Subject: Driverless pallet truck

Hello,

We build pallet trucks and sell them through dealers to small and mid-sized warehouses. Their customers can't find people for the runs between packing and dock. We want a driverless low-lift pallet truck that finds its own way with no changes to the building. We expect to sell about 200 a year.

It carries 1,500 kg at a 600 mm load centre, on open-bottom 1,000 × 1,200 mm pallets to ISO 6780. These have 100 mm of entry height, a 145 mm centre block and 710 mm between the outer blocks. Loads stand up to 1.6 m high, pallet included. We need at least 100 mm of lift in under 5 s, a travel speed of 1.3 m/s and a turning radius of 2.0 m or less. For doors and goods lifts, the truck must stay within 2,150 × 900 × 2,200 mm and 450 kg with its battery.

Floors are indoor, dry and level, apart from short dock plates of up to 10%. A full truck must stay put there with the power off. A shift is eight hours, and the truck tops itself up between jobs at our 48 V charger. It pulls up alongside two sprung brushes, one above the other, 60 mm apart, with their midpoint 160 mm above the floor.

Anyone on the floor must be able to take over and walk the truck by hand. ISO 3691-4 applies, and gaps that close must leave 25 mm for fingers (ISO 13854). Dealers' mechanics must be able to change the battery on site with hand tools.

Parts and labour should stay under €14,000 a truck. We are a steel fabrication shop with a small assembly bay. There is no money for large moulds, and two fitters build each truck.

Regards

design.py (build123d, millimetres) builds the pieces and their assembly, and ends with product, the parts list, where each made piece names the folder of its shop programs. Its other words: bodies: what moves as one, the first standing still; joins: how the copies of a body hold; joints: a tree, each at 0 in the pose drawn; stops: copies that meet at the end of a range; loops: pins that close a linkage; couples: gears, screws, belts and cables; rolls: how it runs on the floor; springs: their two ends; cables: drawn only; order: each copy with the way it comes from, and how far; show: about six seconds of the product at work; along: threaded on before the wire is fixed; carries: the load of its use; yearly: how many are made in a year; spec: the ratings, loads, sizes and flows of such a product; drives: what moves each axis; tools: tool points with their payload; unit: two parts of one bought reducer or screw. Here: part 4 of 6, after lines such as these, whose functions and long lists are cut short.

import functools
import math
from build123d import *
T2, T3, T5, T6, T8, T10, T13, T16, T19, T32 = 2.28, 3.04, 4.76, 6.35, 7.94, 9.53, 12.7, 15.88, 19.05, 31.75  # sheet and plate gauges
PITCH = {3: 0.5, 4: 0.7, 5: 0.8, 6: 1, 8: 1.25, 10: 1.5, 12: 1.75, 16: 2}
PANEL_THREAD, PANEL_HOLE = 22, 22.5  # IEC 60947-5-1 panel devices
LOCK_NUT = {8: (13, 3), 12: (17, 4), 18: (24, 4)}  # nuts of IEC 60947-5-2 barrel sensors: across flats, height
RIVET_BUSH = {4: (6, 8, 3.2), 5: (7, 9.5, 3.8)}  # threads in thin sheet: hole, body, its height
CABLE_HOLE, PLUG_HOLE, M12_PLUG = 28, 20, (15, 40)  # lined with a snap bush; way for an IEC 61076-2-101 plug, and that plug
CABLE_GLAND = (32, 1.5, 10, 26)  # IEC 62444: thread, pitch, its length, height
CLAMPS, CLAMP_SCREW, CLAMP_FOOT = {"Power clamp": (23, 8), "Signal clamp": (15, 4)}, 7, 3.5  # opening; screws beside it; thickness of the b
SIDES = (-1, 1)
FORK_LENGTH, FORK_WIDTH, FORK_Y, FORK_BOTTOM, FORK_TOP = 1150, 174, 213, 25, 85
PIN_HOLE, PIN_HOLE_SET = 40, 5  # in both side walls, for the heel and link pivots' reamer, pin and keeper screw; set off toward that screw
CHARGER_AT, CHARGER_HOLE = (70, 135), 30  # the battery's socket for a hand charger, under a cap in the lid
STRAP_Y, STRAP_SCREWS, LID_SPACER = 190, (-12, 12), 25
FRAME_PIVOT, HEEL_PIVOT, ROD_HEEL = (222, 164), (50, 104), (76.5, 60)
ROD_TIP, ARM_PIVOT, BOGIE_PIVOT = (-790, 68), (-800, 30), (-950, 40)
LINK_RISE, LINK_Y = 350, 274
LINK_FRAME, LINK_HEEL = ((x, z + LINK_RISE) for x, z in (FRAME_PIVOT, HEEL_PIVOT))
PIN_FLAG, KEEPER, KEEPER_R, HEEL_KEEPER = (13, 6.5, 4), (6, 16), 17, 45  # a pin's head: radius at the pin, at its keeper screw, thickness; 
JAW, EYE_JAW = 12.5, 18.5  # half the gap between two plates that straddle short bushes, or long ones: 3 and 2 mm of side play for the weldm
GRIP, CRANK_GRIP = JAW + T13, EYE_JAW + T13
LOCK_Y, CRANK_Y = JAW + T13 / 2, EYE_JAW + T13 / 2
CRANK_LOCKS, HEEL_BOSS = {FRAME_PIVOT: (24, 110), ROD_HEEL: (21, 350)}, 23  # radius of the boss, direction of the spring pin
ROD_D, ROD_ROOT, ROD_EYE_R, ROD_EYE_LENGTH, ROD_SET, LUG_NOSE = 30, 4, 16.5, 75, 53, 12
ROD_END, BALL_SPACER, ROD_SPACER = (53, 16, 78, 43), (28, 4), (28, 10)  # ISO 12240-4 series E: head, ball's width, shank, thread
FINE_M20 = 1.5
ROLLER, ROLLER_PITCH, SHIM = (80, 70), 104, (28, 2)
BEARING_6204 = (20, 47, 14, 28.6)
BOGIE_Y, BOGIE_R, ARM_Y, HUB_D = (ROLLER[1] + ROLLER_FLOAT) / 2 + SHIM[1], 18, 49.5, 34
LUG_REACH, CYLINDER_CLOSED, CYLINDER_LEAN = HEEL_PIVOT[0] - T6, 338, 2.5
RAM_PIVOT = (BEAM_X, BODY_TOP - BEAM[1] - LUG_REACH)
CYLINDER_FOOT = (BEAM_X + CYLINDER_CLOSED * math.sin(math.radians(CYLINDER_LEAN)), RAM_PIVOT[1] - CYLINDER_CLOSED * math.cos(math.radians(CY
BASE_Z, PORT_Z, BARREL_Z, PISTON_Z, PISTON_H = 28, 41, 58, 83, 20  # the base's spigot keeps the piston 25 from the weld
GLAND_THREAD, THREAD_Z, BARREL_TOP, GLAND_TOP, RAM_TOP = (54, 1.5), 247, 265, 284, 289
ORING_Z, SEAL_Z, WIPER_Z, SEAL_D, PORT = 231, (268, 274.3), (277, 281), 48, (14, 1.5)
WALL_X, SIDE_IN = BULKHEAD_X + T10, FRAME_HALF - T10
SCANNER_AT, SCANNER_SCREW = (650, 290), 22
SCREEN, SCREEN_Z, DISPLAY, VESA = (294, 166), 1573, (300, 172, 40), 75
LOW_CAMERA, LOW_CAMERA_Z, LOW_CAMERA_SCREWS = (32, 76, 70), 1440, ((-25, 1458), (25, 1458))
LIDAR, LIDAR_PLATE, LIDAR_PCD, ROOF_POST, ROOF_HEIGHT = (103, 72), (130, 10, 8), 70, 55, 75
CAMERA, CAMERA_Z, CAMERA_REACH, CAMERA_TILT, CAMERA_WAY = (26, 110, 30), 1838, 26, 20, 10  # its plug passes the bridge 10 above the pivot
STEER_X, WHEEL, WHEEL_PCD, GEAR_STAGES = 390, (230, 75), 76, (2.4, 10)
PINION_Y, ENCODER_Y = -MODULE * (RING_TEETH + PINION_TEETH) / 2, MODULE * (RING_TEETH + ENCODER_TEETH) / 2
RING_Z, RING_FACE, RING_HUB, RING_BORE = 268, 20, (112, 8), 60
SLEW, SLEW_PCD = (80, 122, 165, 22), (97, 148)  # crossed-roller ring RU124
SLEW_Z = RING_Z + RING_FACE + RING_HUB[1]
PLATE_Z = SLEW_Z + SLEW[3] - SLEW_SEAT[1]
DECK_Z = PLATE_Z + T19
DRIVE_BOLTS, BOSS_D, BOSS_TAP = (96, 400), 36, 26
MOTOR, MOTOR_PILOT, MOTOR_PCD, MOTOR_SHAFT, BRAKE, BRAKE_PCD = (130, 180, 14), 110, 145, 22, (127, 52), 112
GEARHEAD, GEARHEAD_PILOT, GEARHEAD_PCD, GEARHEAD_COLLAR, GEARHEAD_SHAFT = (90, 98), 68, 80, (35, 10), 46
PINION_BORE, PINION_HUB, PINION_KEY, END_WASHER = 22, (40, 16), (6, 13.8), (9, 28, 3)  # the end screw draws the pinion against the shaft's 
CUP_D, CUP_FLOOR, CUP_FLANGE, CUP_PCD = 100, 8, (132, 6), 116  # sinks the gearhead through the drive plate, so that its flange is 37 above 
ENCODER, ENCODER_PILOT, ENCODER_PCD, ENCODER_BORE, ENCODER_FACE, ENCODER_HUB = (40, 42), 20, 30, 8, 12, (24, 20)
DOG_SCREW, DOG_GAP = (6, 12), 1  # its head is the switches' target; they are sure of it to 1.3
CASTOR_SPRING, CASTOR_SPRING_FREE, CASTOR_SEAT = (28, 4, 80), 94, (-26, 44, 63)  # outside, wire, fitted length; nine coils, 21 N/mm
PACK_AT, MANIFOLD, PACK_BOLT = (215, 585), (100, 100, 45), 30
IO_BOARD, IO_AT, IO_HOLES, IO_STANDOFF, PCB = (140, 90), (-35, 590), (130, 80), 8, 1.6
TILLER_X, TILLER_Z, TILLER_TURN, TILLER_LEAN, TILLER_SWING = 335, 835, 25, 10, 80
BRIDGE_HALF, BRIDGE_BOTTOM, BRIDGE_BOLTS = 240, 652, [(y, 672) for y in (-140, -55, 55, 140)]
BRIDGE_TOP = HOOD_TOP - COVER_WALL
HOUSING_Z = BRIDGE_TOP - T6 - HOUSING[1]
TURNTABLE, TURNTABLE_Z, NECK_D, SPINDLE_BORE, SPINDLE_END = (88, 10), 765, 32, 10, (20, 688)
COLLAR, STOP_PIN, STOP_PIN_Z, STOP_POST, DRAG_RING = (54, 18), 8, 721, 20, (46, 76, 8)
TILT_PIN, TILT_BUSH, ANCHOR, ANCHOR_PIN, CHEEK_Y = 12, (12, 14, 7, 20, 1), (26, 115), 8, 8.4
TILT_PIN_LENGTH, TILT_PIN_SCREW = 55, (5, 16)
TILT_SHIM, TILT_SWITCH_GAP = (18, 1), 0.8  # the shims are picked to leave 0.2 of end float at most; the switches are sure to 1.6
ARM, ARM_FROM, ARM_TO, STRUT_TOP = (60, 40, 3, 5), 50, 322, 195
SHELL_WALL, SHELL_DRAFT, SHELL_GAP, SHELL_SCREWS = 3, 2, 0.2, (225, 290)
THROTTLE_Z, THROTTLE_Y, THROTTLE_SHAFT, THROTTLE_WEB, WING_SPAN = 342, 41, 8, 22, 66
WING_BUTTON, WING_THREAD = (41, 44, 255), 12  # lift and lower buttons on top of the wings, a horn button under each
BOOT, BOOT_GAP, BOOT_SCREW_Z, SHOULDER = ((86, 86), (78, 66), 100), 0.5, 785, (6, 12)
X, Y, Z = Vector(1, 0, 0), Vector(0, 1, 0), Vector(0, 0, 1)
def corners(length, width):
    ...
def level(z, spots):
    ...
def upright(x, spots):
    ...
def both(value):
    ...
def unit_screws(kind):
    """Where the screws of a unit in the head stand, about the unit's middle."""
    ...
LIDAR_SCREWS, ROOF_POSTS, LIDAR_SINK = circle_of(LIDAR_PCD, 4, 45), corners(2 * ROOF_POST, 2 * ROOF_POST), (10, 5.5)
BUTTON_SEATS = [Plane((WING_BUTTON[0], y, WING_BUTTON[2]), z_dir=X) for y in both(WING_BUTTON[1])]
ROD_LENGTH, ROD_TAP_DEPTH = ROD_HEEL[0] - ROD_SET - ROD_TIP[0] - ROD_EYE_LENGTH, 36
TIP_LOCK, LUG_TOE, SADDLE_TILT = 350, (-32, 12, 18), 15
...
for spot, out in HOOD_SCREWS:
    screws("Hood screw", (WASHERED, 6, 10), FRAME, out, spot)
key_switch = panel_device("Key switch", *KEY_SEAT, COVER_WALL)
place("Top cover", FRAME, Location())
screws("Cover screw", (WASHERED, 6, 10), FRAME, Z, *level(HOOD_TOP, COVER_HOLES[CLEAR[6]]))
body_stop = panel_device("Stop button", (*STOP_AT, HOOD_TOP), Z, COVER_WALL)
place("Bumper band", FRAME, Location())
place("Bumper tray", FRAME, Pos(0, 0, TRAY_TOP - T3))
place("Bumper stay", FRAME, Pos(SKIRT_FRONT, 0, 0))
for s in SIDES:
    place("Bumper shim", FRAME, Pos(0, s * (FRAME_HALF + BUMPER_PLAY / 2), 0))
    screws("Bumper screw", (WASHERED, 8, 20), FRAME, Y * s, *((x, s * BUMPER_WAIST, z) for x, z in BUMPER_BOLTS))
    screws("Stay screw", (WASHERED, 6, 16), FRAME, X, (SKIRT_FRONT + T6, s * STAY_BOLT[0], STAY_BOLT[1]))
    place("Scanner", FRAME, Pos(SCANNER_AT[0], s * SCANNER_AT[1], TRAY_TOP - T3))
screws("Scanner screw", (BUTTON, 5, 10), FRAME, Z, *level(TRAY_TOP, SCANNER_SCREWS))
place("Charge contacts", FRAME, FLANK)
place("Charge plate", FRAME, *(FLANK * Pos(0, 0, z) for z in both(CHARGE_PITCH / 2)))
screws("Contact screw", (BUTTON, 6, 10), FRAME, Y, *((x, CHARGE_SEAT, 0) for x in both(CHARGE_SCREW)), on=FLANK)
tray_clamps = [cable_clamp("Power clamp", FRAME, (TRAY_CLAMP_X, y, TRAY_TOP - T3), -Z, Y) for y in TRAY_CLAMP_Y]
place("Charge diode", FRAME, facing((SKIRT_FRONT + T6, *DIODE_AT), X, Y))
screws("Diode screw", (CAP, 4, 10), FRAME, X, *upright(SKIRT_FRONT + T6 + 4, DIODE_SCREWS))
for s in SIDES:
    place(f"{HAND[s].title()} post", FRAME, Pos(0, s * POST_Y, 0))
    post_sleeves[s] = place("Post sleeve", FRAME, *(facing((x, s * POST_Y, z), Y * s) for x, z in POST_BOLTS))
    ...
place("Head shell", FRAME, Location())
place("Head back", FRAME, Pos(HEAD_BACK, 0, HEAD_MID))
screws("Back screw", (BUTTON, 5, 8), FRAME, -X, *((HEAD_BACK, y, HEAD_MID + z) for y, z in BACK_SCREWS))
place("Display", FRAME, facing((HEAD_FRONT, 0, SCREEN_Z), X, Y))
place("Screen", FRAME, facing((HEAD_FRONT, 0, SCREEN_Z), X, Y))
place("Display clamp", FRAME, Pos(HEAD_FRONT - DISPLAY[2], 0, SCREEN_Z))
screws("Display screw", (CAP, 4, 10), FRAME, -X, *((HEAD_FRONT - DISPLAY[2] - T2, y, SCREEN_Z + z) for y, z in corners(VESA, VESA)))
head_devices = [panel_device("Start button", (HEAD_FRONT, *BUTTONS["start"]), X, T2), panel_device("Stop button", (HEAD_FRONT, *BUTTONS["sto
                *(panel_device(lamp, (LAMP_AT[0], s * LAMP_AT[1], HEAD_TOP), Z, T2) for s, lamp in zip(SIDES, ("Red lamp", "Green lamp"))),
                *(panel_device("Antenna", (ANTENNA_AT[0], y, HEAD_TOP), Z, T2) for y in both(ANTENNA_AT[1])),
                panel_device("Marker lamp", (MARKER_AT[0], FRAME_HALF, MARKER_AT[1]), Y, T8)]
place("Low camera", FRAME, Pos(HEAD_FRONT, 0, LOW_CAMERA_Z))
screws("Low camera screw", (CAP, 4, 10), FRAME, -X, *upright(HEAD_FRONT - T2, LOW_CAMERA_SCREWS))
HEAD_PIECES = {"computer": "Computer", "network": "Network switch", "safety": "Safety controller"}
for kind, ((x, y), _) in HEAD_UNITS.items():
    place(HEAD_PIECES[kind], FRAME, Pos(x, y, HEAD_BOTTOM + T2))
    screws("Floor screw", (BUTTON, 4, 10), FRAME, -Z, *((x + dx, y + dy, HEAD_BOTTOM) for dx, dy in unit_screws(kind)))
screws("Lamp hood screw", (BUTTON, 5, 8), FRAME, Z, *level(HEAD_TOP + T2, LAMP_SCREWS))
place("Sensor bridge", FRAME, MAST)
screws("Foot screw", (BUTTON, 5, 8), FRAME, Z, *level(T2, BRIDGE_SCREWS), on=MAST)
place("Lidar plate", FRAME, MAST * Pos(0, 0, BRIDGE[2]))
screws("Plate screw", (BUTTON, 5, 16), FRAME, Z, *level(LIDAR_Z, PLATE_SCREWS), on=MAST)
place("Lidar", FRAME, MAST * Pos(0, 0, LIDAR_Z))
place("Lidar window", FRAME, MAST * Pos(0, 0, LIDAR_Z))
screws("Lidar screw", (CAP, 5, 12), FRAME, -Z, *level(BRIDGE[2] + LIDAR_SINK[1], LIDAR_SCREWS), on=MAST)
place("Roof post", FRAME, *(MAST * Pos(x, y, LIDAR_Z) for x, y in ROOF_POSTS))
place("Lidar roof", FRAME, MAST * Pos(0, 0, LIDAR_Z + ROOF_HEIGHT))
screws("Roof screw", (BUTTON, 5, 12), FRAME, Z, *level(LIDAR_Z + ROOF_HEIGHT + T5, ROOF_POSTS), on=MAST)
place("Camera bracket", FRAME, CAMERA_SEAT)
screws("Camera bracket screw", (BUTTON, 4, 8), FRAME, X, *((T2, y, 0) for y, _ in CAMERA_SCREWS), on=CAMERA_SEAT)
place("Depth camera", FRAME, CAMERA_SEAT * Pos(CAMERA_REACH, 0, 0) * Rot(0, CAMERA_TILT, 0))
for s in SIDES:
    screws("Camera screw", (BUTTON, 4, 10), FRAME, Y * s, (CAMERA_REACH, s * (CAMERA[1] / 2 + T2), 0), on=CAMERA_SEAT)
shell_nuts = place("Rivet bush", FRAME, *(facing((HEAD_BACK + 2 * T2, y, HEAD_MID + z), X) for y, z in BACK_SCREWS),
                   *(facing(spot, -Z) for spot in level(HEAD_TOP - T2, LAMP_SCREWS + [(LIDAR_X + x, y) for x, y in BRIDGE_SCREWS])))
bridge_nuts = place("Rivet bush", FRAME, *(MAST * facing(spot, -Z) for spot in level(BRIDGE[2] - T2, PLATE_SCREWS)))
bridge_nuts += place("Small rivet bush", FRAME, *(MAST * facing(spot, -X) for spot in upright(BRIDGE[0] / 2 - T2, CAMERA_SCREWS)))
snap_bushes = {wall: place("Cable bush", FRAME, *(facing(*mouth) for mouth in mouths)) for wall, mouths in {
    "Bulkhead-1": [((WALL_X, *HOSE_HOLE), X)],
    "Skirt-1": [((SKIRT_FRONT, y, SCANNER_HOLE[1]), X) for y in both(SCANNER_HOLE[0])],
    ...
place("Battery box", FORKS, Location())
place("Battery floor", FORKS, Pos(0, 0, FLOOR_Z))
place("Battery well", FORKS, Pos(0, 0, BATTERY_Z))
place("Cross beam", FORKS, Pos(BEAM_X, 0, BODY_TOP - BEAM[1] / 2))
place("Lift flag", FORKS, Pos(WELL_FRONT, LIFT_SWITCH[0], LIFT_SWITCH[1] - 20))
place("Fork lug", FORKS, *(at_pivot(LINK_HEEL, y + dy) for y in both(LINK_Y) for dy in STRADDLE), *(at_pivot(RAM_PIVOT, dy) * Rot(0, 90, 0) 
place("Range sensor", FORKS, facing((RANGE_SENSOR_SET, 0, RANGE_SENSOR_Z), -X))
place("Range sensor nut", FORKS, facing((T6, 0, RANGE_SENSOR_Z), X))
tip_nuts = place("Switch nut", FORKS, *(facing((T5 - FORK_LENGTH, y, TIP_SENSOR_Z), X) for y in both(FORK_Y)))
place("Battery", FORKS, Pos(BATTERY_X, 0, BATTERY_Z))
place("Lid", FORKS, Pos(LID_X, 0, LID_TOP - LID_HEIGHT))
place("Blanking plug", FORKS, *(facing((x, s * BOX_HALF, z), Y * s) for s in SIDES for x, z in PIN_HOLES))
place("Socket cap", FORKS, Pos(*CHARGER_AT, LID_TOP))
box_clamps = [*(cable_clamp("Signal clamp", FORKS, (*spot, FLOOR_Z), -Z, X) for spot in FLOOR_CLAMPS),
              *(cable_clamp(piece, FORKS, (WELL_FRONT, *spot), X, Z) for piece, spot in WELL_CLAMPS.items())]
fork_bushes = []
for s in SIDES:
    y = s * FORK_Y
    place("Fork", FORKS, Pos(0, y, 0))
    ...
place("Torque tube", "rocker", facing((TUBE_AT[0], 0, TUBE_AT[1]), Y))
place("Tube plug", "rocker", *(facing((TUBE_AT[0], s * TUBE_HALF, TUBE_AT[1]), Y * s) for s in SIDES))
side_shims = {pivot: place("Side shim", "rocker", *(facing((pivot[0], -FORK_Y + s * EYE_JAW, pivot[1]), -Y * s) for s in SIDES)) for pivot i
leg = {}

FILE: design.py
for s in SIDES:
    y, hand = s * FORK_Y, HAND[s]
    link, rod, arm, bogie = (f"{hand} {name}" for name in ("link", "rod", "arm", "bogie"))
    leg[s] = own = {"cranks": place("Crank plate", "rocker", *(at_pivot(FRAME_PIVOT, y + s * dy) for dy in both(CRANK_Y)))}
    own["frame pin"], own["rod pin"] = (pinned("rocker", pivot, y, s, angle, "crank") for pivot, (_, angle) in CRANK_LOCKS.items())
    own["heel pin"] = kept("rocker", HEEL_PIVOT, y, s, HEEL_KEEPER, "heel")
    own["link"] = place("Upper link", link, at_pivot(LINK_FRAME, s * LINK_Y))[0]
    own["link bushes"] = bushed(link, LINK_FRAME, s * LINK_Y) + bushed(link, LINK_HEEL, s * LINK_Y)
    own["link frame pin"], own["link heel pin"] = pinned(FRAME, LINK_FRAME, s * LINK_Y, s), kept(FORKS, LINK_HEEL, s * LINK_Y, s, 0)
    rod_seat = facing((ROD_HEEL[0] - ROD_SET, y, ROD_HEEL[1]), X, Y)
    own["rod"], own["jam nut"] = place("Push rod", rod, rod_seat)[0], place("Jam nut", rod, rod_seat)[0]
    own["rod end"] = place("Rod end", rod, at_pivot(ROD_HEEL, y) * Rot(0, 90, 0))[0]
    own["spacers"] = ball_spacers("rocker", ROD_HEEL, y, "Rod spacer")
    own["eye"], own["eye bushes"] = place("Rod eye", rod, at_pivot(ROD_TIP, y))[0], bushed(rod, ROD_TIP, y, T32, "Long bush")
    across = facing((ARM_PIVOT[0], y, ARM_PIVOT[1]), Y, X)
    own["hub"], own["arm shaft"] = place("Arm hub", arm, across)[0], place("Arm shaft", arm, across)[0]
    own["hub lock"] = place("Spring pin", arm, facing((ARM_PIVOT[0], y, ARM_PIVOT[1]), X))[0]
    own["arm plates"] = place("Arm plate", arm, *(at_pivot(ARM_PIVOT, y + dy) for dy in both(ARM_Y + T13 / 2)))
    own["arm lugs"] = [place(piece, arm, at_pivot(ARM_PIVOT, y + dy))[0] for piece, dy in zip(("Arm lug", "Left arm lug"), both(EYE_JAW + T19 / 2))]
    own["tip pin"] = pinned(arm, ROD_TIP, y, s, TIP_LOCK, "tip")
    own["bogie pin"] = place("Bogie pin", arm, facing((BOGIE_PIVOT[0], y, BOGIE_PIVOT[1]), Y, Z))[0]
    own["bogie locks"] = place("Spring pin", arm, *(at_pivot(BOGIE_PIVOT, y + dy) for dy in SHAFTS["bogie"][2]))
    own["bogie plates"] = place("Bogie plate", bogie, *(at_pivot(BOGIE_PIVOT, y + dy) for dy in both(BOGIE_Y + T10 / 2)))
    own["bogie bushes"] = place("Bush", bogie, *(facing((BOGIE_PIVOT[0], y + k * (BOGIE_Y + T10), BOGIE_PIVOT[1]), Y * k) for k in SIDES))
    own["rollers"] = []
    for end, dx in zip(("outer", "inner"), both(ROLLER_PITCH / 2)):
        x, z, body = BOGIE_PIVOT[0] + dx, BOGIE_PIVOT[1], f"{hand} {end} roller"
        races = [facing((x, y + k * (ROLLER[1] / 2 - BEARING_6204[2]), z), Y * k) for k in SIDES]
        own["rollers"].append({"body": body, "at": [x, y, z], "roller": place("Load roller", body, facing((x, y, z), Y))[0], "outer": place("Roller bearing outer", body, *races),
                               "inner": place("Roller bearing inner", bogie, *races), "shims": place("Shim", bogie, *(facing((x, y + k * ROLLER[1] / 2, z), Y * k) for k in SIDES)),
                               "spacer": place("Bearing spacer", bogie, facing((x, y, z), Y))[0],
                               "axle": place("Roller axle", bogie, facing((x, y, z), Y, Z))[0], "locks": place("Spring pin", bogie, *(Pos(x, y + dy, z) for dy in SHAFTS["roller"][2]))})

# Lift cylinder
FOOT = at_pivot(CYLINDER_FOOT) * Rot(0, -CYLINDER_LEAN, 0)
for piece in ("Cylinder eye", "Cylinder base", "Cylinder barrel", "Gland", "Rod seal", "Wiper"):
    place(piece, "cylinder", FOOT)
place("Gland O-ring", "cylinder", FOOT * Pos(0, 0, ORING_Z))
place("Elbow", "cylinder", FOOT * facing((0, PORT_FACE, PORT_Z), Y, Z))
cylinder_bushes = bushed("cylinder", CYLINDER_FOOT, 0)
place("Ram", "ram", FOOT)
place("Piston", "ram", FOOT)
place("Piston seal", "ram", FOOT)
place("Jam nut", "ram", FOOT * Pos(0, 0, RAM_TOP))
place("Rod end", "ram", FOOT * Pos(0, 0, CYLINDER_CLOSED))
ram_spacers = ball_spacers(FORKS, RAM_PIVOT, 0)
foot_pin, ram_pin = pinned(FRAME, CYLINDER_FOOT, 0, 1, FOOT_LOCK), kept(FORKS, RAM_PIVOT, 0, 1, 270)

# Drive and steering unit
AXIS = Pos(STEER_X, 0, 0)
DECK, AXLE = AXIS * Pos(0, 0, DECK_Z), AXIS * facing((0, 0, AXLE_Z), Y, X)
place("Drive plate", FRAME, AXIS * Pos(0, 0, PLATE_Z))
screws("Drive screw", (CAP, 12, 40), FRAME, Z, *level(0, corners(*DRIVE_BOLTS)), on=DECK)
place("Slewing ring outer", FRAME, AXIS * Pos(0, 0, SLEW_Z))
screws("Outer ring screw", (CAP, 5, 35), FRAME, -Z, *level(SLEW_Z, OUTER_SCREWS), on=AXIS)
place("Slewing ring inner", STEERED, AXIS * Pos(0, 0, SLEW_Z))
place("Ring gear", STEERED, AXIS * Pos(0, 0, RING_Z) * Rot(0, 0, -90))
screws("Steering dog", (CAP, *DOG_SCREW), STEERED, Z, (*STEER_SWITCHES[0], RING_Z + RING_FACE), on=AXIS)
place("Gearbox", STEERED, AXIS)
screws("Inner ring screw", (CAP, 5, 60), STEERED, Z, *level(SLEW_Z + SLEW[3], INNER_SCREWS), on=AXIS)
for piece in ("Gearbox output", "Wheel rim", "Tyre"):
    place(piece, "drive wheel", AXLE)
screws("Wheel screw", (CAP, 10, 25), "drive wheel", -Z, *level(HUB_Y[0], WHEEL_BOLTS), on=AXLE)
place("Traction motor", FRAME, DECK)
screws("Motor screw", (CAP, 8, 25), FRAME, Z, *level(MOTOR[2], MOTOR_SCREWS), on=DECK)
place("Traction rotor", "traction rotor", DECK)
place("Gearbox input", "traction rotor", AXIS)
place("Gearbox layshaft", "layshaft", AXIS * Pos(0, LAYSHAFT_Y, 0))
place("Brake", FRAME, DECK * Pos(0, 0, MOTOR[1]))
place("Brake disc", "traction rotor", DECK * Pos(0, 0, MOTOR[1]))
screws("Brake screw", (CAP, 6, 60), FRAME, Z, *level(MOTOR[1] + BRAKE[1], BRAKE_SCREWS), on=DECK)
CUP = AXIS * Pos(0, PINION_Y, PLATE_Z)
place("Gearhead cup", FRAME, CUP)
screws("Cup screw", (CAP, 6, 20), FRAME, Z, *level(CUP_TOP, CUP_SCREWS), on=CUP)
place("Steering motor", FRAME, CUP)
screws("Gearhead screw", (CAP, 6, 16), FRAME, -Z, *level(-CUP_FLOOR, GEARHEAD_SCREWS), on=CUP)
place("Steering shaft", "pinion", CUP)
PINION_SEAT, ENCODER_SEAT = AXIS * Pos(0, PINION_Y, RING_Z - 1), AXIS * Pos(0, ENCODER_Y, RING_Z + RING_FACE - ENCODER_FACE) * Rot(0, 0, -90)
place("Pinion", "pinion", PINION_SEAT)
place("End washer", "pinion", PINION_SEAT * facing((0, 0, 0), -Z))
screws("Pinion screw", (CAP, 8, 20), "pinion", -Z, (0, 0, -END_WASHER[2]), on=PINION_SEAT)
place("Steering encoder", FRAME, DECK * Pos(0, ENCODER_Y, 0))
screws("Encoder screw", (CAP, 3, 25), FRAME, -Z, *((x, ENCODER_Y + y, PLATE_Z) for x, y in ENCODER_SCREWS), on=AXIS)
place("Encoder shaft", "encoder gear", DECK * Pos(0, ENCODER_Y, 0) * Rot(0, 0, -90))
place("Encoder gear", "encoder gear", ENCODER_SEAT)
screws("Encoder gear screw", (SET, 4, 8), "encoder gear", -X, (0.5 - ENCODER_BORE / 2 - 8, 0, ENCODER_SET_Z), on=ENCODER_SEAT)
SWITCH_TOP = RING_Z + RING_FACE + DOG_SCREW[0] + DOG_GAP + 45
place("Steering switch", FRAME, *(AXIS * Pos(x, y, SWITCH_TOP) for x, y in STEER_SWITCHES))
steering_nuts = place("Switch nut", FRAME, *(AXIS * Pos(x, y, DECK_Z) for x, y in STEER_SWITCHES))

# Tiller
COLUMN = Pos(TILLER_X, 0, 0)
SWIVEL = COLUMN * Rot(0, 0, TILLER_TURN)
YOKE = SWIVEL * Pos(0, 0, TILLER_Z)

LEANING = YOKE * Rot(0, TILLER_LEAN, 0)
STRUT = LEANING * Pos(0, 0, STRUT_TOP) * Rot(0, -math.degrees(math.asin(anchor()[0] / STRUT_LENGTH)), 0)
SENSOR_Z = HOUSING_Z - STOP_POST
place("Tiller bridge", FRAME, Location())
screws("Bridge screw", (CAP, 8, 16), FRAME, X, *upright(WALL_X + T6, BRIDGE_BOLTS))
place("Tiller housing", FRAME, COLUMN * Pos(0, 0, HOUSING_Z))
screws("Housing screw", (BUTTON, 5, 30), FRAME, -Z, *level(HOUSING_Z, HOUSING_SCREWS), on=COLUMN)
place("Tiller bearing outer", FRAME, COLUMN * Pos(0, 0, RACE_Z))
place("Tiller bearing inner", TURNTABLE_BODY, COLUMN * Pos(0, 0, RACE_Z))
place("Stop post", FRAME, *(COLUMN * facing(spot, -Z) for spot in level(HOUSING_Z, STOP_POSTS)))
place("Tiller encoder", FRAME, COLUMN * Pos(0, 0, SENSOR_Z))
place("Tiller encoder hub", TURNTABLE_BODY, COLUMN * Pos(0, 0, SENSOR_Z))
screws("Tether screw", (BUTTON, 5, 8), FRAME, -Z, *level(SENSOR_Z - 2, STOP_POSTS), on=COLUMN)
place("Tiller spindle", TURNTABLE_BODY, SWIVEL)
place("Stop collar", TURNTABLE_BODY, SWIVEL * Pos(0, 0, RACE_Z))
place("Stop pin", TURNTABLE_BODY, SWIVEL * facing((SPINDLE_BORE / 2 + 0.5, 0, STOP_PIN_Z), X))
place("Collar pin", TURNTABLE_BODY, SWIVEL * facing((-SPINDLE_BORE / 2 - 0.5, 0, STOP_PIN_Z), -X))
place("Drag ring", FRAME, COLUMN * Pos(0, 0, BRIDGE_TOP))
place("Tiller cheek", TURNTABLE_BODY, *(YOKE * Pos(0, y, 0) for y in both(CHEEK_Y + T10 / 2)))
place("Tilt pin", TURNTABLE_BODY, YOKE * facing((0, 0, 0), Y))
screws("Tilt pin screw", (SET, *TILT_PIN_SCREW), TURNTABLE_BODY, X, *((TILT_PIN_D / 2 + TILT_PIN_SCREW[1], y, 0) for y in both(CHEEK_Y + T10 / 2)), on=YOKE)
place("Anchor pin", TURNTABLE_BODY, LEANING * facing((anchor()[0], -TILT_PIN_LENGTH / 2, anchor()[1]), Y))
for s, piece, (x, z) in zip(SIDES, ("Park switch", "Tilt switch"), (PARK_SWITCH, TILT_SWITCH)):
    place(piece, TURNTABLE_BODY, YOKE * facing((x, s * (ARM[1] / 2 - TILT_SWITCH_GAP), z), Y * s))
    place("Tilt switch nut", TURNTABLE_BODY, YOKE * facing((x, s * CHEEK_Y, z), -Y * s))
    place("Tilt shim", TURNTABLE_BODY, YOKE * facing((0, s * (CHEEK_Y + T10), 0), Y * s))
place("Tiller boot", TURNTABLE_BODY, SWIVEL * Pos(0, 0, TURNTABLE_Z + TURNTABLE[1]))
place("Tiller arm", TILLER, LEANING)
place("Strut pin", TILLER, LEANING * facing((0, -ARM[1] / 2, STRUT_TOP), Y))
place("Strut body", "strut body", STRUT)
place("Strut rod", "strut rod", STRUT)
place("Control module", TILLER, LEANING)
place("Throttle shaft", "throttles", LEANING * facing((0, 0, THROTTLE_Z), Y, X))
place("Belly plunger", "belly button", LEANING)
place("Belly cap", "belly button", LEANING * Pos(0, 0, CAP_Z))
wing_buttons = {}
for s in SIDES:
    place("Boot screw", TURNTABLE_BODY, SWIVEL * facing((0, s * (CHEEK_Y + T10), BOOT_SCREW_Z), Y * s))
    place("Tiller lug", TILLER, LEANING * Pos(0, s * (ARM[1] + T6) / 2, 0))
    place("Tilt bush", TILLER, LEANING * facing((0, s * ARM[1] / 2, 0), -Y * s))
    place("Handle", TILLER, LEANING * Rot(0, 0, 90 - 90 * s))
    place("Tiller shell", TILLER, LEANING * Rot(0, 0, 90 - 90 * s))
    wings = [LEANING * Rot(0, 0, 90 - 90 * s) * seat.location for seat in BUTTON_SEATS]
    wing_buttons[s] = [(place(piece, TILLER, seat)[0], place("Switch nut", TILLER, seat * facing((0, 0, -SHELL_WALL), -Z))[0])
                       for piece, seat in zip(("Lift button", "Lower button") if s < 0 else ("Horn button", "Horn button"), wings)]
    screws("Shell screw", (WASHERED, 3, 6), TILLER, X * s, *((s * (ARM[0] / 2 + SHELL_WALL), 0, z) for z in SHELL_SCREWS), on=LEANING)
    place("Throttle", "throttles", LEANING * facing((0, s * THROTTLE_Y, THROTTLE_Z), Y * s, X))
    screws("Throttle screw", (CAP, 4, 12), "throttles", Y * s, (0, s * (THROTTLE_Y + THROTTLE_WEB), THROTTLE_Z), on=LEANING)


# ======== What the pieces are

S235, S355, DC01, PIN_STEEL, SHAFT_STEEL = "mild steel S235", "structural steel S355", "steel DC01", "alloy steel 42CrMo4", "hardened shaft steel"
GREY, BLACK, ORANGE, ZINC, BRIGHT = "#3f434a paint", "#1d1e21 paint", "#e8601c plastic", "zinc steel", "steel"
MADE = [  # material, finish, pieces
    (S235, GREY, ("Bulkhead", "Side plate", "Skirt", "Castor shelf", "Drive shelf", "Hood rail", "Bumper band", "Bumper tray", "Bumper stay", "Battery floor",
                  "Battery well", "Lift flag", "Tip plate", "Nose band", "Drive boss", "Gap guard", "Conduit")),
    (S355, GREY, ("Frame lug", "Link lug", "Cylinder lug", "Fork", "Stiffener", "Fork cheek", "Heel packer", "Heel lug", "Fork lug", "Cross beam", "Battery box")),
    (S355, BLACK, ("Torque tube", "Crank plate", "Upper link", "Push rod", "Rod eye", "Arm hub", "Arm plate", "Arm lug", "Left arm lug", "Bogie plate", "Cylinder eye", "Cylinder base",
                   "Cylinder barrel", "Tiller bridge", "Tiller spindle", "Tiller cheek", "Tiller lug")),
    (S235, BLACK, ("Right post", "Left post", "Post sleeve", "Right head side", "Left head side", "Tiller arm", "Handle", "Lidar roof")),
    (DC01, BLACK, ("Head shell", "Head back", "Sensor bridge", "Lamp hood", "Camera bracket")),
    (S355, ZINC, ("Drive plate", "Gearhead cup")),
    (S235, ZINC, ("Battery strap", "Bearing spacer", "Bumper shim")),
    (DC01, ZINC, ("Display clamp",)),
    ("steel C45", ZINC, ("Tiller housing", "Stop collar")),
    (PIN_STEEL, "blackened steel", ("Link pin", "Crank pin", "Heel pin", "Fork pin", "Tip pin", "Tilt pin", "Arm shaft", "Bogie pin", "Roller axle", "Ring gear", "Pinion")),
    (SHAFT_STEEL, "chrome", ("Ram",)),
    ("cast iron", "blackened steel", ("Gland",)),
    ("cast iron", BRIGHT, ("Piston",)),
    ("aluminium 5052-H32", "aluminium", ("Electrical panel",)),
    ("aluminium 6061-T6", "black anodised aluminium", ("Lidar plate",)),
    ("ABS", ORANGE, ("Hood", "Top cover", "Lid")),
    ("acrylic", "#fff1dc plastic", ("Lens",)),
    ("acetal (POM)", "white plastic", ("Encoder gear",)),
    ("ABS", "#222326 plastic", ("Tiller shell",)),
    ("rubber EPDM", "black rubber", ("Tiller boot",)),
    ("ABS", "#e3c229 plastic", ("Throttle",)),
    ("ABS", "#b3202a plastic", ("Belly cap",)),
    ("FR4", "green plastic", ("IO board",)),
    ("FR4", "white plastic", ("LED board",))]


def thread(male, d, start, way, length, pitch=None):
    return {"male": male, "d": d, "pitch": pitch or PITCH[d], "from": list(Vector(*start)), "to": list(Vector(*start) + way * length)}


def tapped(d, way, length, *mouths, pitch=None):
    return [thread(False, d, mouth, way, length, pitch) for mouth in mouths]


def bought(name, finish, grams, threads=(), material="steel"):
    return {"bought": name, "finish": finish, "material": material, "grams": grams, **({"threads": list(threads)} if threads else {})}


def spacer(name, d, length, stud, grams, finish=ZINC):
    return bought(name, finish, grams, [thread(True, d, (0, 0, 0), -Z, stud), thread(False, d, (0, 0, length), -Z, min(length - 1, 3 * d))])


def barrel_sensor(name, d, length, grams):
    return bought(name, "nickel", grams, [thread(True, d, (0, 0, 0), -Z, length, 1)], "brass")


def lock_nut(d, grams):
    return bought(f"sensor lock nut M{d}x1", "nickel", grams, tapped(d, Z, LOCK_NUT[d][1], (0, 0, 0), pitch=1), "brass")


def dowel(d, length):
    return bought(f"hardened dowel pin ISO 8734 {d}x{length}", BRIGHT, round(d * d * length / 162))


def rivet_bush(d, grams):
    return bought(f"serrated rivet bush M{d}", ZINC, grams, tapped(d, Z, T2 + RIVET_BUSH[d][2], (0, 0, -T2)))


def stem_device(name, finish, grams):
    return bought(name, finish, grams, [thread(True, PANEL_THREAD, (0, 0, 0), -Z, 14, 1)], "PC")


DARK, CAST, ALLOY = "#202124 plastic", "#4a5a6a paint", "aluminium"
GEARBOX = "helical-hypoid wheel gearbox 24:1, 300 N m"
SERVO, STEER_SERVO = "servo motor 48 V 1500 W 3000 rpm, 12 N m for 20 s, with sin/cos safety encoder", "servo gearmotor 48 V 400 W with encoder and size 90 planetary head 35:1 for 3 kN radial"
CASTOR, SLEWING = "spring-loaded swivel castor 100 x 40, polyurethane, 400 kg", "crossed-roller slewing bearing RU124 80x165x22"
WHEEL_NAME, BRAKE_NAME = "drive wheel 230 x 75, polyurethane on iron", "spring-applied brake 12 N m, 24 V 30 W"
GAS_SPRING, CONTROL = "gas spring 8/19, 500 N, stroke 50", "tiller control module 24 V, CAN, with spring-centred throttle, sprung belly switch and four button inputs"
CONTACTS = "charging contact block 60 V 60 A with two plates and ramps"
MONITOR, LIDAR_NAME = "touch display 13.3 inch 24 V 12 W", "navigation lidar 24 V 8 W"
BOUGHT = {
    "Bush": bought("flanged plain bearing bush 20x23x10, PTFE-lined steel", "bronze", 11),
    "Long bush": bought("flanged plain bearing bush 20x23x16.5, PTFE-lined steel", "bronze", 16),
    "Side shim": bought("shim washer DIN 988 20x28x1", BRIGHT, 2.4), "Tilt shim": bought("shim washer DIN 988 12x18x1", BRIGHT, 1.1),
    "Tilt bush": bought("flanged plain bearing bush 12x14x7, PTFE-lined steel", "bronze", 3),
    "Spring pin": bought("spring pin ISO 8752 5x30", "blackened steel", 3, material="spring steel"),
    "Shim": bought("support washer DIN 988 20x28x2", BRIGHT, 5),
    "Jam nut": {"bought": "ISO4035 M20x1.5"},
    "Rod end": bought("rod end ISO 12240-4 E, bore 20, M20x1.5", ZINC, 310, [thread(True, 20, (0, 0, -ROD_END[2]), Z, ROD_END[3], FINE_M20)]),
    "Ball spacer": bought("spacer washer 20x28x4", BRIGHT, 9), "Rod spacer": bought("spacer ring 20x28x10", BRIGHT, 23),
    "Load roller": bought("load roller wheel 80 x 70, polyurethane on steel", "#a8281e plastic", 1000),
    "Roller bearing outer": {"bought": "BEARING 6204"}, "Roller bearing inner": {"bought": "BEARING 6204"},
    "Tiller bearing outer": bought("double-row ball bearing 3205-2RS 25x52x20.6", BRIGHT, 120), "Tiller bearing inner": bought("double-row ball bearing 3205-2RS 25x52x20.6", BRIGHT, 60),
    "Stop pin": dowel(STOP_PIN, 32), "Collar pin": dowel(STOP_PIN, 20), "Anchor pin": dowel(ANCHOR_PIN, TILT_PIN_LENGTH), "Strut pin": dowel(ANCHOR_PIN, ARM[1]),
    "Stop post": bought("hardened dowel pin ISO 8735 8x40, tapped M5", BRIGHT, 14, tapped(5, -Z, 12, (0, 0, STOP_POST))),
    "Boot screw": bought("shoulder screw ISO 7379 6x12, M5", "blackened steel", 7, [thread(True, 5, (0, 0, 0), -Z, 9.5)]),
    "Drag ring": bought("self-adhesive felt ring 46x76x8", "dark grey paint", 6, material="felt"),
    "Rivet bush": rivet_bush(5, 2), "Small rivet bush": rivet_bush(4, 1),
    "Rod seal": bought("hydraulic rod seal 40x48x5.1, NBR", "black rubber", 4, material="rubber NBR"),
    "Piston seal": bought("hydraulic piston seal 50x41x4, NBR", "black rubber", 3, material="rubber NBR"),
    "Wiper": bought("wiper ring 40x48x3.4, NBR", "black rubber", 3, material="rubber NBR"),
    "Gland O-ring": {"bought": "ORING 45.5x2.5", "material": "rubber NBR"},
    "Elbow": bought("hydraulic elbow fitting M14x1.5 taper, 250 bar", ZINC, 70, [thread(True, PORT[0], (0, 0, 0), -Z, 11, PORT[1])]),
    "Power pack": bought("hydraulic power pack 48 V 800 W, 110 bar, with tank, relief valve and 24 V lowering valve with 5 l/min flow regulator", "#2a2c30 paint", 6500,
                         tapped(8, X, 18, *((-MANIFOLD[0] / 2, y, 0) for y in both(PACK_BOLT))) + tapped(PORT[0], Y, 14, (PACK_PORT, -MANIFOLD[1] / 2, 0), pitch=PORT[1]), ALLOY),
    "Battery": bought("lithium iron phosphate battery 48 V 46 Ah with protection board, thermistor and charging socket", "#2d5f9a paint", 30000),
    "Battery pad": bought("self-adhesive EPDM foam pad 50x36x6", "black rubber", 2, material="foam"),
    "Castor plate": bought(CASTOR, ZINC, 750), "Castor fork": bought(CASTOR, ZINC, 1200), "Castor arm": bought(CASTOR, ZINC, 450), "Castor wheel": bought(CASTOR, "#a8281e plastic", 900),
    "Castor spring": bought(f"compression spring {CASTOR_SPRING[1]} x {CASTOR_SPRING[0]} x {CASTOR_SPRING_FREE}, 21 N/mm", "blue paint", 80, material="spring steel"),
    "Gearbox": bought(GEARBOX, CAST, 9000, tapped(5, -Z, 12.5, *level(RING_Z, INNER_SCREWS)), "cast iron"),
    "Gearbox output": bought(GEARBOX, BRIGHT, 2200, tapped(10, Z, HUB_Y[2] - HUB_Y[1], *level(HUB_Y[1], WHEEL_BOLTS))),
    "Gearbox input": bought(GEARBOX, BRIGHT, 400), "Gearbox layshaft": bought(GEARBOX, BRIGHT, 1000),
    "Wheel rim": bought(WHEEL_NAME, CAST, 5200, material="cast iron"), "Tyre": bought(WHEEL_NAME, "#a8281e plastic", 1300, material="TPU"),
    "Traction motor": bought(SERVO, "#202124 paint", 5600, tapped(6, -Z, 14, *level(MOTOR[1], BRAKE_SCREWS)), ALLOY), "Traction rotor": bought(SERVO, BRIGHT, 2900),
    "Brake": bought(BRAKE_NAME, ZINC, 2800), "Brake disc": bought(BRAKE_NAME, BRIGHT, 300),
    "Slewing ring outer": bought(SLEWING, BRIGHT, 1550), "Slewing ring inner": bought(SLEWING, BRIGHT, 1050),
    "Steering motor": bought(STEER_SERVO, "#202124 paint", 4400, tapped(6, Z, 12, *level(0, GEARHEAD_SCREWS)), ALLOY),
    "Steering shaft": bought(STEER_SERVO, BRIGHT, 480, tapped(8, Z, SHAFT_TAP, (0, 0, -GEARHEAD_SHAFT))), "End washer": bought("washer ISO 7094 9x28x3", ZINC, 13),
    "Steering encoder": bought("multi-turn absolute encoder 24 V, CANopen Safety", ALLOY, 130, tapped(3, Z, 10, *level(0, ENCODER_SCREWS)), ALLOY),
    "Encoder shaft": bought("multi-turn absolute encoder 24 V, CANopen Safety", BRIGHT, 25),
    "Tiller encoder": bought("hollow-shaft absolute encoder 24 V, bore 20, with clamp hub", DARK, 110, material=ALLOY),
    "Tiller encoder hub": bought("hollow-shaft absolute encoder 24 V, bore 20, with clamp hub", BRIGHT, 50),
    "Strut body": bought(GAS_SPRING, BLACK, 110), "Strut rod": bought(GAS_SPRING, "chrome", 60),
    "Control module": bought(CONTROL, DARK, 120, material="PA6-GF30"), "Belly plunger": bought(CONTROL, "brass", 12, material="brass"),
    "Throttle shaft": bought(CONTROL, BRIGHT, 60, [thread(False, 4, (0, 0, side * (THROTTLE_Y + THROTTLE_WEB - SHELL_WALL)), -Z * side, 12) for side in SIDES]),
    "Steering switch": barrel_sensor("inductive proximity sensor M12, 24 V, flush, range 2 mm", 12, 45, 30),
    **{piece: barrel_sensor("short inductive proximity sensor M8, 24 V, flush, range 2 mm, normally open", 8, 16, 8) for piece in ("Tilt switch", "Park switch")},
    "Lift switch": barrel_sensor("short inductive proximity sensor M12, 24 V, flush, range 4 mm", 12, 30, 22),
    "Tip sensor": barrel_sensor("photoelectric sensor M12, 24 V, range 200 mm, dark-on", 12, 45, 30),
    "Range sensor": barrel_sensor("laser range sensor M18, 24 V", 18, 55, 60),
    "Traction drive": bought("servo drive 48 V, 40 A rated, 120 A for 20 s, CAN, 24 V logic supply, two-channel safe torque off", ALLOY, 1100, material=ALLOY),
    "Steering drive": bought("servo drive 48 V, 12 A rated, 36 A peak, CAN, 24 V logic supply, two-channel safe torque off", ALLOY, 600, material=ALLOY),
    "Converter": bought("DC-DC converter 48 V to 24 V, 240 W", ALLOY, 450, material=ALLOY),
    "Main contactor": bought("contactor 48 V 125 A with mirror contact, coil 24 V 8 W", DARK, 400, material="PBT-GF30 V0"),
    "Pump contactor": bought("contactor 48 V 80 A with mirror contact, coil 24 V 8 W", DARK, 380, material="PBT-GF30 V0"),
    "Fuse holder": bought("fuse holder with 100 A main fuse and 10 A control fuse, 58 V", DARK, 110, material="PBT-GF30 V0"),
    "Branch fuse holder": bought("fuse holder with 40 A pump fuse and 20 A steering fuse, 58 V", DARK, 90, material="PBT-GF30 V0"),
    "Precharge resistor": bought("precharge resistor 47 ohm with blocking diode, 60 V, aluminium-housed", ALLOY, 70, material=ALLOY),
    "Horn": bought("electronic horn 24 V 3 W", DARK, 70, material="ABS"),
    **{piece: bought(name, finish, grams, tapped(4, Z, 10, *level(0, unit_screws(kind))), ALLOY) for (kind, piece), (name, finish, grams) in zip(HEAD_PIECES.items(), (
        ("fanless navigation computer 24 V 35 W", ALLOY, 1900), ("PoE Ethernet switch with Wi-Fi client 24 V 8 W", DARK, 450),
        ("two-channel safety controller 24 V 5 W, PL e, with speed monitor", "yellow plastic", 450)))},
    "Display": bought(MONITOR, DARK, 1700, tapped(4, Z, 10, *level(-DISPLAY[2], corners(VESA, VESA))), ALLOY), "Screen": bought(MONITOR, "#f6f7ff plastic", 250, material="glass"),
    "Lidar": bought(LIDAR_NAME, DARK, 730, tapped(5, Z, 10, *level(0, LIDAR_SCREWS)), ALLOY), "Lidar window": bought(LIDAR_NAME, "#e2622e plastic", 100, material="PC"),
    "Depth camera": bought("depth camera, Ethernet, 24 V 4 W", DARK, 140, [thread(False, 4, (0, side * CAMERA[1] / 2, 0), -Y * side, 10) for side in SIDES], ALLOY),
    "Low camera": bought("obstacle camera, Ethernet, 24 V 4 W", "#9a9796 paint", 260, tapped(4, X, 10, *((0, y, z - LOW_CAMERA_Z) for y, z in LOW_CAMERA_SCREWS)), ALLOY),
    "Scanner": bought("safety laser scanner 24 V 4 W", DARK, 250, tapped(5, -Z, 10, *((x, 0, 0) for x in both(SCANNER_SCREW))), ALLOY),
    "Charge contacts": bought(CONTACTS, DARK, 200, material="PA6-GF30 V0"), "Charge plate": bought(CONTACTS, "copper", 80, material="copper"),
    "Charge diode": bought("ideal diode module 60 V 60 A, potted", ALLOY, 90, material=ALLOY),
    "Stop button": stem_device("emergency stop button 22 mm, two break contacts, 24 V", "#b3202a plastic", 60), "Start button": stem_device("push button 22 mm, 24 V", ALLOY, 35),
    "Key switch": stem_device("key switch 22 mm, off, manual and automatic, 60 V 10 A, with two mode contacts", DARK, 60),
    "Marker lamp": stem_device("red LED pilot lamp 22 mm, 24 V 0.5 W", "#f0303a plastic", 20), "Antenna": stem_device("Wi-Fi stub antenna, 22 mm stem", DARK, 45),
    "Red lamp": stem_device("red LED signal lamp 24 V 1 W", "#f0303a plastic", 55), "Green lamp": stem_device("green LED signal lamp 24 V 1 W", "#1fa650 plastic", 55),
    "Tilt switch nut": lock_nut(8, 2), "Switch nut": lock_nut(12, 4), "Range sensor nut": lock_nut(18, 8),
    **{f"{job} button": bought("sealed push button 12 mm, 24 V", DARK, 6, [thread(True, WING_THREAD, (0, 0, 0), -Z, 12, 1)], "PA6") for job in ("Lift", "Lower", "Horn")},
    "Panel nut": bought("panel nut M22x1", ZINC, 8, tapped(PANEL_THREAD, Z, 5, (0, 0, 0), pitch=1)),
    "Post plug": bought("ribbed tube plug 80 x 40", DARK, 18, material="LDPE"),
    "Tube plug": bought("ribbed tube plug 60", DARK, 12, material="LDPE"),
    "Board spacer": spacer("spacer M3x8, male-female", 3, IO_STANDOFF, 4, 1.5), "Roof post": spacer("spacer M5x75, male-female", 5, ROOF_HEIGHT, 8, 28, BLACK),
    "Lid spacer": spacer("spacer M6x25, male-female", 6, LID_SPACER, 6, 26),
    "Cable bush": bought(f"nylon snap bush for a {CABLE_HOLE} mm hole", DARK, 2, material="PA6"),
    "Blanking plug": bought(f"ribbed blanking plug for a {PIN_HOLE} mm hole", "#3f434a plastic", 4, material="LDPE"),
    "Socket cap": bought(f"ribbed blanking plug for a {CHARGER_HOLE} mm hole", ORANGE, 3, material="LDPE"),
    **{piece: bought(f"cable gland M32x1.5 with split insert for {leads}", DARK, 28, [thread(True, CABLE_GLAND[0], (0, 0, 0), -Z, CABLE_GLAND[2], CABLE_GLAND[1])], "PA6")
       for piece, leads in (("Power gland", "2 x 8 and 1 x 4 mm"), ("Signal gland", "3 x 4 mm"))},
    **{piece: bought(f"cable saddle clamp {width} x {height} with base, rubber-lined", DARK, 4, material="PA6-GF30") for piece, (width, height) in CLAMPS.items()},
    **{piece: bought(f"button head screw M{d}x{length} with captive washer {3 * d}", ZINC, d ** 3 / 36,
                     [thread(True, d, (0, 0, 0), -Z, length)]) if standard == WASHERED else {"bought": f"{standard} M{d}x{length}"}
       for piece, (standard, d, length) in SCREWS.items()}}
PIECES = {piece: {"folder": piece.lower().replace(" ", "_"), "material": material, "finish": finish} for material, finish, pieces in MADE for piece in pieces} | BOUGHT
PIECES["Piston"]["threads"] = [thread(True, 20, (0, 0, RAM_Z + 3), Z, 21, FINE_M20)]
PIECES["Ram"]["threads"] = [thread(False, 20, (0, 0, z), way, ROD_TAP_DEPTH, FINE_M20) for z, way in ((RAM_Z, Z), (RAM_TOP, -Z))]
PIECES["Push rod"]["threads"] = tapped(20, -Z, ROD_TAP_DEPTH, (0, 0, 0), pitch=FINE_M20)
PIECES["Gland"]["threads"] = [thread(True, GLAND_THREAD[0], (0, 0, THREAD_Z), Z, BARREL_TOP - 3 - THREAD_Z, GLAND_THREAD[1])]
PIECES["Cylinder barrel"]["threads"] = [thread(False, GLAND_THREAD[0], (0, 0, THREAD_Z), Z, BARREL_TOP - THREAD_Z, GLAND_THREAD[1])]


# ======== Joins and order of assembly

JOINS = []


def every(piece):
    return [f"{piece}-{k + 1}" for k in range(len(PLACES[piece]))]


def where(copy):
    piece, _, number = copy.rpartition("-")
    return PLACES[piece][int(number) - 1]


def along(location, way=Z):
    return Vector(way).transform(Matrix(location.wrapped.Transformation()), is_direction=True)


def put(copies, way=None, travel=60, **joined):
    """A step for each copy, and its joins: weld="Fork-1", press=[...]. Without a way, it comes in along its own z."""
    copies = [copies] if isinstance(copies, str) else copies
    for kind, others in joined.items():
        JOINS.extend([copy, other, kind] for copy in copies for other in ([others] if isinstance(others, str) else others))
    return [{"put": [copy], "from": list(along(where(copy)) if way is None else way), "travel": travel} for copy in copies]


def together(copies, way, travel=60):
    return [{"put": list(copies), "from": list(way), "travel": travel}]


def driven(copies):
    """Steps for screws, given by piece or as copies."""
    copies = every(copies) if isinstance(copies, str) else copies
    return [step for copy in copies for step in put(copy, travel=SCREWS[copy.rpartition("-")[0]][2] + 2)]


def group(name, first, *steps):
    """Builds a group aside, on that first copy or group."""
    return [{"group": name, "steps": [{"put": [first] if isinstance(first, str) else first}, *(step for some in steps for step in some)]}]


def threaded_in(copy, travel, *then):
    """A step for a copy that comes along its own z after further moves."""
    return [{"put": [copy], "path": [list(move) for move in (along(where(copy)) * travel, *then)]}]


def pinning(pair, travel=2 * CRANK_GRIP + 4):
    pin, lock = pair
    JOINS.append([lock, pin, "press"])
    return threaded_in(pin, travel) + threaded_in(lock, 42)


def keeping(pair, travel, *then):
    pin, screw = pair
    return threaded_in(pin, travel, *then) + driven(screw)


def mounting(pair):
    device, nut = pair
    return put(device, travel=40) + put(nut, travel=40)


def pressed(bushes, seat):
    return put(bushes, travel=16, press=seat)


def clamping(clamps):
    return [step for clamp, its_screws in clamps for step in put(clamp, travel=15) + driven(its_screws)]

def lined(*walls):
    return [step for wall in walls for step in put(snap_bushes[wall], travel=14, press=wall)]


def each(steps_of):
    """The steps of the right side (k = 1), then those of the left (k = 2)."""
    return [step for k, side in enumerate(SIDES, 1) for step in steps_of(k, side)]


def castor_steps(k, s):
    name = f"{HAND[s]} castor"
    return group(name, [f"Castor {part}-{k}" for part in ("plate", "fork", "arm", "wheel")], put(every("Castor spring")[2 * k - 2:2 * k], -X)) + together([f"@{name}"], -Z, 160)


# MAG welds throughout: fillets, 6 mm at the arm lugs, and bevel welds at the arm hubs, rod eyes and cylinder base. The drive bosses are welded while bolted to a flat jig, the conduits stitched.
# Both frames are reamed, tapped and powder-coated after welding: the fork frame through the holes in its side walls, the ram's lugs before their beam goes in,
# the drive frame before its gap guards go on.
# Every steel thread without a jam nut, the piston's and the gland's too, takes medium-strength thread locker.
# Spring pins and ribbed plugs grip by their own spring; they are drawn as fitted, at the size of their holes
def frame_steps():
    return [{"put": ["Bulkhead-1"]},
            *put(["Frame lug-1", "Frame lug-2", *every("Link lug"), *every("Cylinder lug")], -X, weld="Bulkhead-1"),
            *each(lambda k, s: put(f"Side plate-{k}", Y * s, weld="Bulkhead-1") + put([f"Castor shelf-{k}", f"Drive shelf-{k}"], X, 300, weld=["Bulkhead-1", f"Side plate-{k}"])),
            *put("Skirt-1", X, 200, weld=every("Side plate") + every("Castor shelf") + every("Drive shelf")),
            *each(lambda k, s: put([f"Drive boss-{2 * k - 1}", f"Drive boss-{2 * k}"], weld=f"Drive shelf-{k}") + put(f"Gap guard-{k}", Y * s, weld=f"Side plate-{k}")),
            *each(lambda k, s: put(f"Hood rail-{k}", X, weld=f"Side plate-{k}")),
            *each(lambda k, s: pressed(frame_bushes[2 * k - 2:2 * k], f"Frame lug-{k}")),
            *lined("Bulkhead-1", "Skirt-1", *every("Side plate")), *put(every("Lift switch"), travel=50), *put(lift_nuts, travel=20),
            *clamping(shelf_clamps), *each(castor_steps), *driven("Castor screw")]


def drive_unit_steps():
    return [*group("drive unit", "Drive plate-1",
                   together(["Slewing ring outer-1", "Slewing ring inner-1"], -Z), driven("Outer ring screw"),
                   group("steering motor", "Gearhead cup-1", together(["Steering motor-1", "Steering shaft-1"], Z, 80), driven("Gearhead screw"),
                         put("Pinion-1", -Z), put("End washer-1"), driven("Pinion screw")), together(["@steering motor"], Z, 90), driven("Cup screw"),
                   together(["Steering encoder-1", "Encoder shaft-1"], Z), driven("Encoder screw"), put("Encoder gear-1", -Z), driven("Encoder gear screw"),
                   group("ring gear", "Ring gear-1", driven("Steering dog")), together(["@ring gear"], -Z),
                   together(["Gearbox-1", "Gearbox output-1", "Gearbox layshaft-1", "Gearbox input-1"], -Z, 80), driven("Inner ring screw"),
                   together(["Wheel rim-1", "Tyre-1"], -Y, 130), driven("Wheel screw"), put(every("Steering switch"), travel=45), put(steering_nuts, travel=15),
                   together(["Traction motor-1", "Traction rotor-1"], Z, 70), driven("Motor screw"), together(["Brake-1", "Brake disc-1"], Z, 30), driven("Brake screw")),
            *together(["@drive unit"], Z, 720), *driven("Drive screw"), *put(["Power gland-1", "Signal gland-1"], travel=14)]


def panel_steps():
    return [*group("panel", "Electrical panel-1", put([f"{piece}-1" for piece in PANEL_PIECES.values()]), driven("Unit screw"), put(every("Board spacer"), travel=6), put("IO board-1"),
                   driven(io_screws)),
            {"put": ["@panel"], "path": [[1, 0, 0], [0, 0, 260]]}, *driven("Panel screw"),
            *group("power pack", "Power pack-1", put("Elbow-1", travel=14)), *together(["@power pack"], Z, 260), *driven("Pack screw")]


def tiller_steps():
    up, across, front = (along(LEANING, way) for way in (Z, Y, X))
    return [*group("tiller mount", "Tiller bridge-1",
                   group("tiller housing", "Tiller housing-1", together(["Tiller bearing outer-1", "Tiller bearing inner-1"], Z, 25)), together(["@tiller housing"], -Z),
                   driven("Housing screw"),
                   put("Drag ring-1", glue="Tiller bridge-1"),
                   group("turntable", "Tiller spindle-1", put(every("Tiller cheek"), Z, weld="Tiller spindle-1"), put(["Park switch-1", "Tilt switch-1"], travel=20),
                         put(every("Tilt switch nut"), travel=8)),
                   together(["@turntable"], Z, 90),
                   put("Stop collar-1", -Z, 50), put(["Stop pin-1", "Collar pin-1"], travel=24, press=["Stop collar-1", "Tiller spindle-1"]),
                   put(every("Stop post"), travel=22, press="Tiller housing-1"),
                   together(["Tiller encoder-1", "Tiller encoder hub-1"], -Z, 30), driven("Tether screw"),
                   group("tiller arm", "Tiller arm-1", each(lambda k, s: put([f"Tiller lug-{k}", f"Handle-{k}"], across * s, weld="Tiller arm-1")),
                         each(lambda k, s: pressed(f"Tilt bush-{k}", f"Tiller lug-{k}")), together(["Strut body-1", "Strut rod-1"], -along(STRUT), 240),
                         put("Strut pin-1", travel=45, press="Tiller arm-1"),
                         together(["Control module-1", "Throttle shaft-1", "Belly plunger-1"], up, 20),
                         each(lambda k, s: group(f"shell {k}", f"Tiller shell-{k}", *map(mounting, wing_buttons[s])) + together([f"@shell {k}"], front * s)), driven("Shell screw"),
                         put(every("Throttle"), travel=22), driven("Throttle screw"), put("Belly cap-1", travel=15, press="Belly plunger-1")),
                   together(["@tiller arm"], (up + front).normalized(), 90), put(every("Tilt shim"), front), put("Tilt pin-1"), driven("Tilt pin screw"),
                   put("Anchor pin-1", press=every("Tiller cheek")), put("Tiller boot-1", -along(SWIVEL, X), 90), put(every("Boot screw"), travel=30)),
            *together(["@tiller mount"], Z, 110), *driven("Bridge screw")]


def cylinder_steps():
    up = along(FOOT)
    return [*group("cylinder", "Cylinder base-1", put("Cylinder eye-1", -up, weld="Cylinder base-1"), put("Cylinder barrel-1", up, weld="Cylinder base-1"),
                   pressed(cylinder_bushes, "Cylinder eye-1"),
                   group("ram", "Piston-1", [{"put": ["Piston seal-1"], "in_place": "opened"}], put("Ram-1", up, 30)), together(["@ram"], up, 200),
                   group("gland", "Gland-1", [{"put": [seal], "in_place": "opened"} for seal in ("Rod seal-1", "Wiper-1", "Gland O-ring-1")]), together(["@gland"], up, 75),
                   group("ram end", "Rod end-3", put("Jam nut-3", -up, 50)), together(["@ram end"], up, 40), put("Elbow-2", travel=14)),
            *together(["@cylinder"], -X, 80), *pinning(foot_pin)]


def leg_steps(k, s):
    """One side's push rod, roller arm and bogie, added to the rocker."""
    own, hand = leg[s], HAND[s]
    near, far = own["bogie plates"]
    steps = group(f"{hand} rod", own["rod"], put(own["eye"], -X, weld=own["rod"]), pressed(own["eye bushes"], own["eye"]),
                  group(f"{hand} rod end", own["rod end"], put(own["jam nut"], -X, 50)), together([f"@{hand} rod end"], X, 35))
    steps += together([f"@{hand} rod"], -X) + put(own["spacers"], -Z, 45) + pinning(own["rod pin"])
    steps += group(f"{hand} arm", own["hub"], each(lambda j, side: put(own["arm plates"][j - 1], Y * side, weld=own["hub"])),
                   each(lambda j, side: put(own["arm lugs"][j - 1], Z.rotate(Axis.Y, -SADDLE_TILT), weld=[own["hub"], own["arm plates"][j - 1]])))
    steps += together([f"@{hand} arm"], -X) + pinning(own["tip pin"], 80)
    bogie = pressed(own["bogie bushes"][0], near)
    for roller in own["rollers"]:
        JOINS.extend([outer, roller["roller"], "press"] for outer in roller["outer"])
        bogie += put(roller["axle"], Y) + put(roller["locks"][0], travel=35, press=[roller["axle"], near]) + put(roller["shims"][0], Y, 90)
        first, second = (together([outer, inner], Y * side, 16) for outer, inner, side in zip(roller["outer"], roller["inner"], SIDES))
        bogie += group(roller["body"], roller["roller"], first, put(roller["spacer"], Y), second)
        bogie += together([f"@{roller['body']}"], Y, 90) + put(roller["shims"][1], Y)
    bogie += put(far, Y) + pressed(own["bogie bushes"][1], far) + [step for roller in own["rollers"] for step in put(roller["locks"][1], travel=35, press=[roller["axle"], far])]
    steps += group(f"{hand} bogie", near, bogie) + together([f"@{hand} bogie"], -Z, 80) + put(own["bogie pin"], Y * s, 125)
    return steps + each(lambda j, side: put(own["bogie locks"][j - 1], travel=38, press=[own["bogie pin"], own["arm plates"][j - 1]]))


def linkage_steps():
    """Rocker and upper links are pinned to the bare bulkhead, where a punch reaches every spring pin."""
    return [*group("linkage", "Torque tube-1", each(lambda k, s: put(leg[s]["cranks"], Y * s, 80, weld="Torque tube-1")), put(every("Tube plug"), travel=18, press="Torque tube-1"),
                   each(leg_steps)),
            *together(["@linkage"], -X, 80), *put(side_shims[FRAME_PIVOT], Z), *each(lambda k, s: pinning(leg[s]["frame pin"])),
            *each(lambda k, s: group(f"{HAND[s]} link", leg[s]["link"], pressed(leg[s]["link bushes"], leg[s]["link"])) + together([f"@{HAND[s]} link"], -X)),
            *each(lambda k, s: pinning(leg[s]["link frame pin"]))]


def fork_weldment(k, s):
    fork = f"Fork-{k}"
    return group(f"{HAND[s]} fork", fork, put([f"Conduit-{k}", f"Stiffener-{2 * k - 1}", f"Stiffener-{2 * k}"], -Z, weld=fork), put(f"Tip plate-{k}", -X, weld=fork),
                 put(f"Nose band-{k}", -Z, weld=[fork, f"Tip plate-{k}"])) + together([f"@{HAND[s]} fork"], -Z, 90)


OUT_OF_BOX = [-X * 100, Z * 260]


def fork_frame_steps():
    """The fork frame is lowered over the linkage. Four headed pins go in from outside, through the side walls; the ram's goes in from the empty battery's room."""
    box = "Battery box-1"
    JOINS.extend([fork, box, "weld"] for fork in every("Fork"))
    return [*group("fork frame", box, each(fork_weldment),
                   each(lambda k, s: put([f"Heel lug-{k}", f"Fork cheek-{k}", f"Heel packer-{k}"], X, 120, weld=[box, f"Fork-{k}"])), put(every("Fork lug")[:4], X, weld=box),
                   put("Battery floor-1", X, 180, weld=[box, *every("Fork cheek")]), put("Battery well-1", X, 180, weld=[box, "Battery floor-1"]),
                   put("Lift flag-1", X, weld="Battery well-1"),
                   group("cross beam", "Cross beam-1", put(every("Fork lug")[4:], -Z, weld="Cross beam-1")), together(["@cross beam"], X, 80),
                   each(lambda k, s: pressed(fork_bushes[4 * k - 4:4 * k - 2], f"Heel lug-{k}") + pressed(fork_bushes[4 * k - 2], f"Stiffener-{2 * k - 1}") + pressed(fork_bushes[4 * k - 1],
                           f"Stiffener-{2 * k}")),
                   put([*every("Tip sensor"), "Range sensor-1"]), put([*tip_nuts, "Range sensor nut-1"], travel=50), clamping(box_clamps)),
            {"put": ["@fork frame"], "path": [[0, 0, 200], [-260, 0, 0]]}, *put(side_shims[HEEL_PIVOT], -Z.rotate(Axis.Y, 4), 85),
            *each(lambda k, s: keeping(leg[s]["heel pin"], 140) + keeping(leg[s]["link heel pin"], 75)),
            *each(lambda k, s: put(leg[s]["arm shaft"], Y * s, 170) + put(leg[s]["hub lock"], travel=32, press=[leg[s]["arm shaft"], leg[s]["hub"]])),
            *({"put": [ring], "path": [list(move) for move in OUT_OF_BOX]} for ring in ram_spacers), *keeping(ram_pin, 56, *OUT_OF_BOX),
            *put(every("Blanking plug"), travel=12, press=box), *put("Battery-1", Z, 420),
            *each(lambda k, s: group(f"strap {k}", f"Battery strap-{k}", put(f"Battery pad-{k}", glue=f"Battery strap-{k}")) + together([f"@strap {k}"], Z)), *driven("Strap screw"),
            *put(every("Lid spacer"), travel=8), *put("Lid-1", Z), *driven("Lid screw"), *put("Socket cap-1", travel=12, press="Lid-1")]
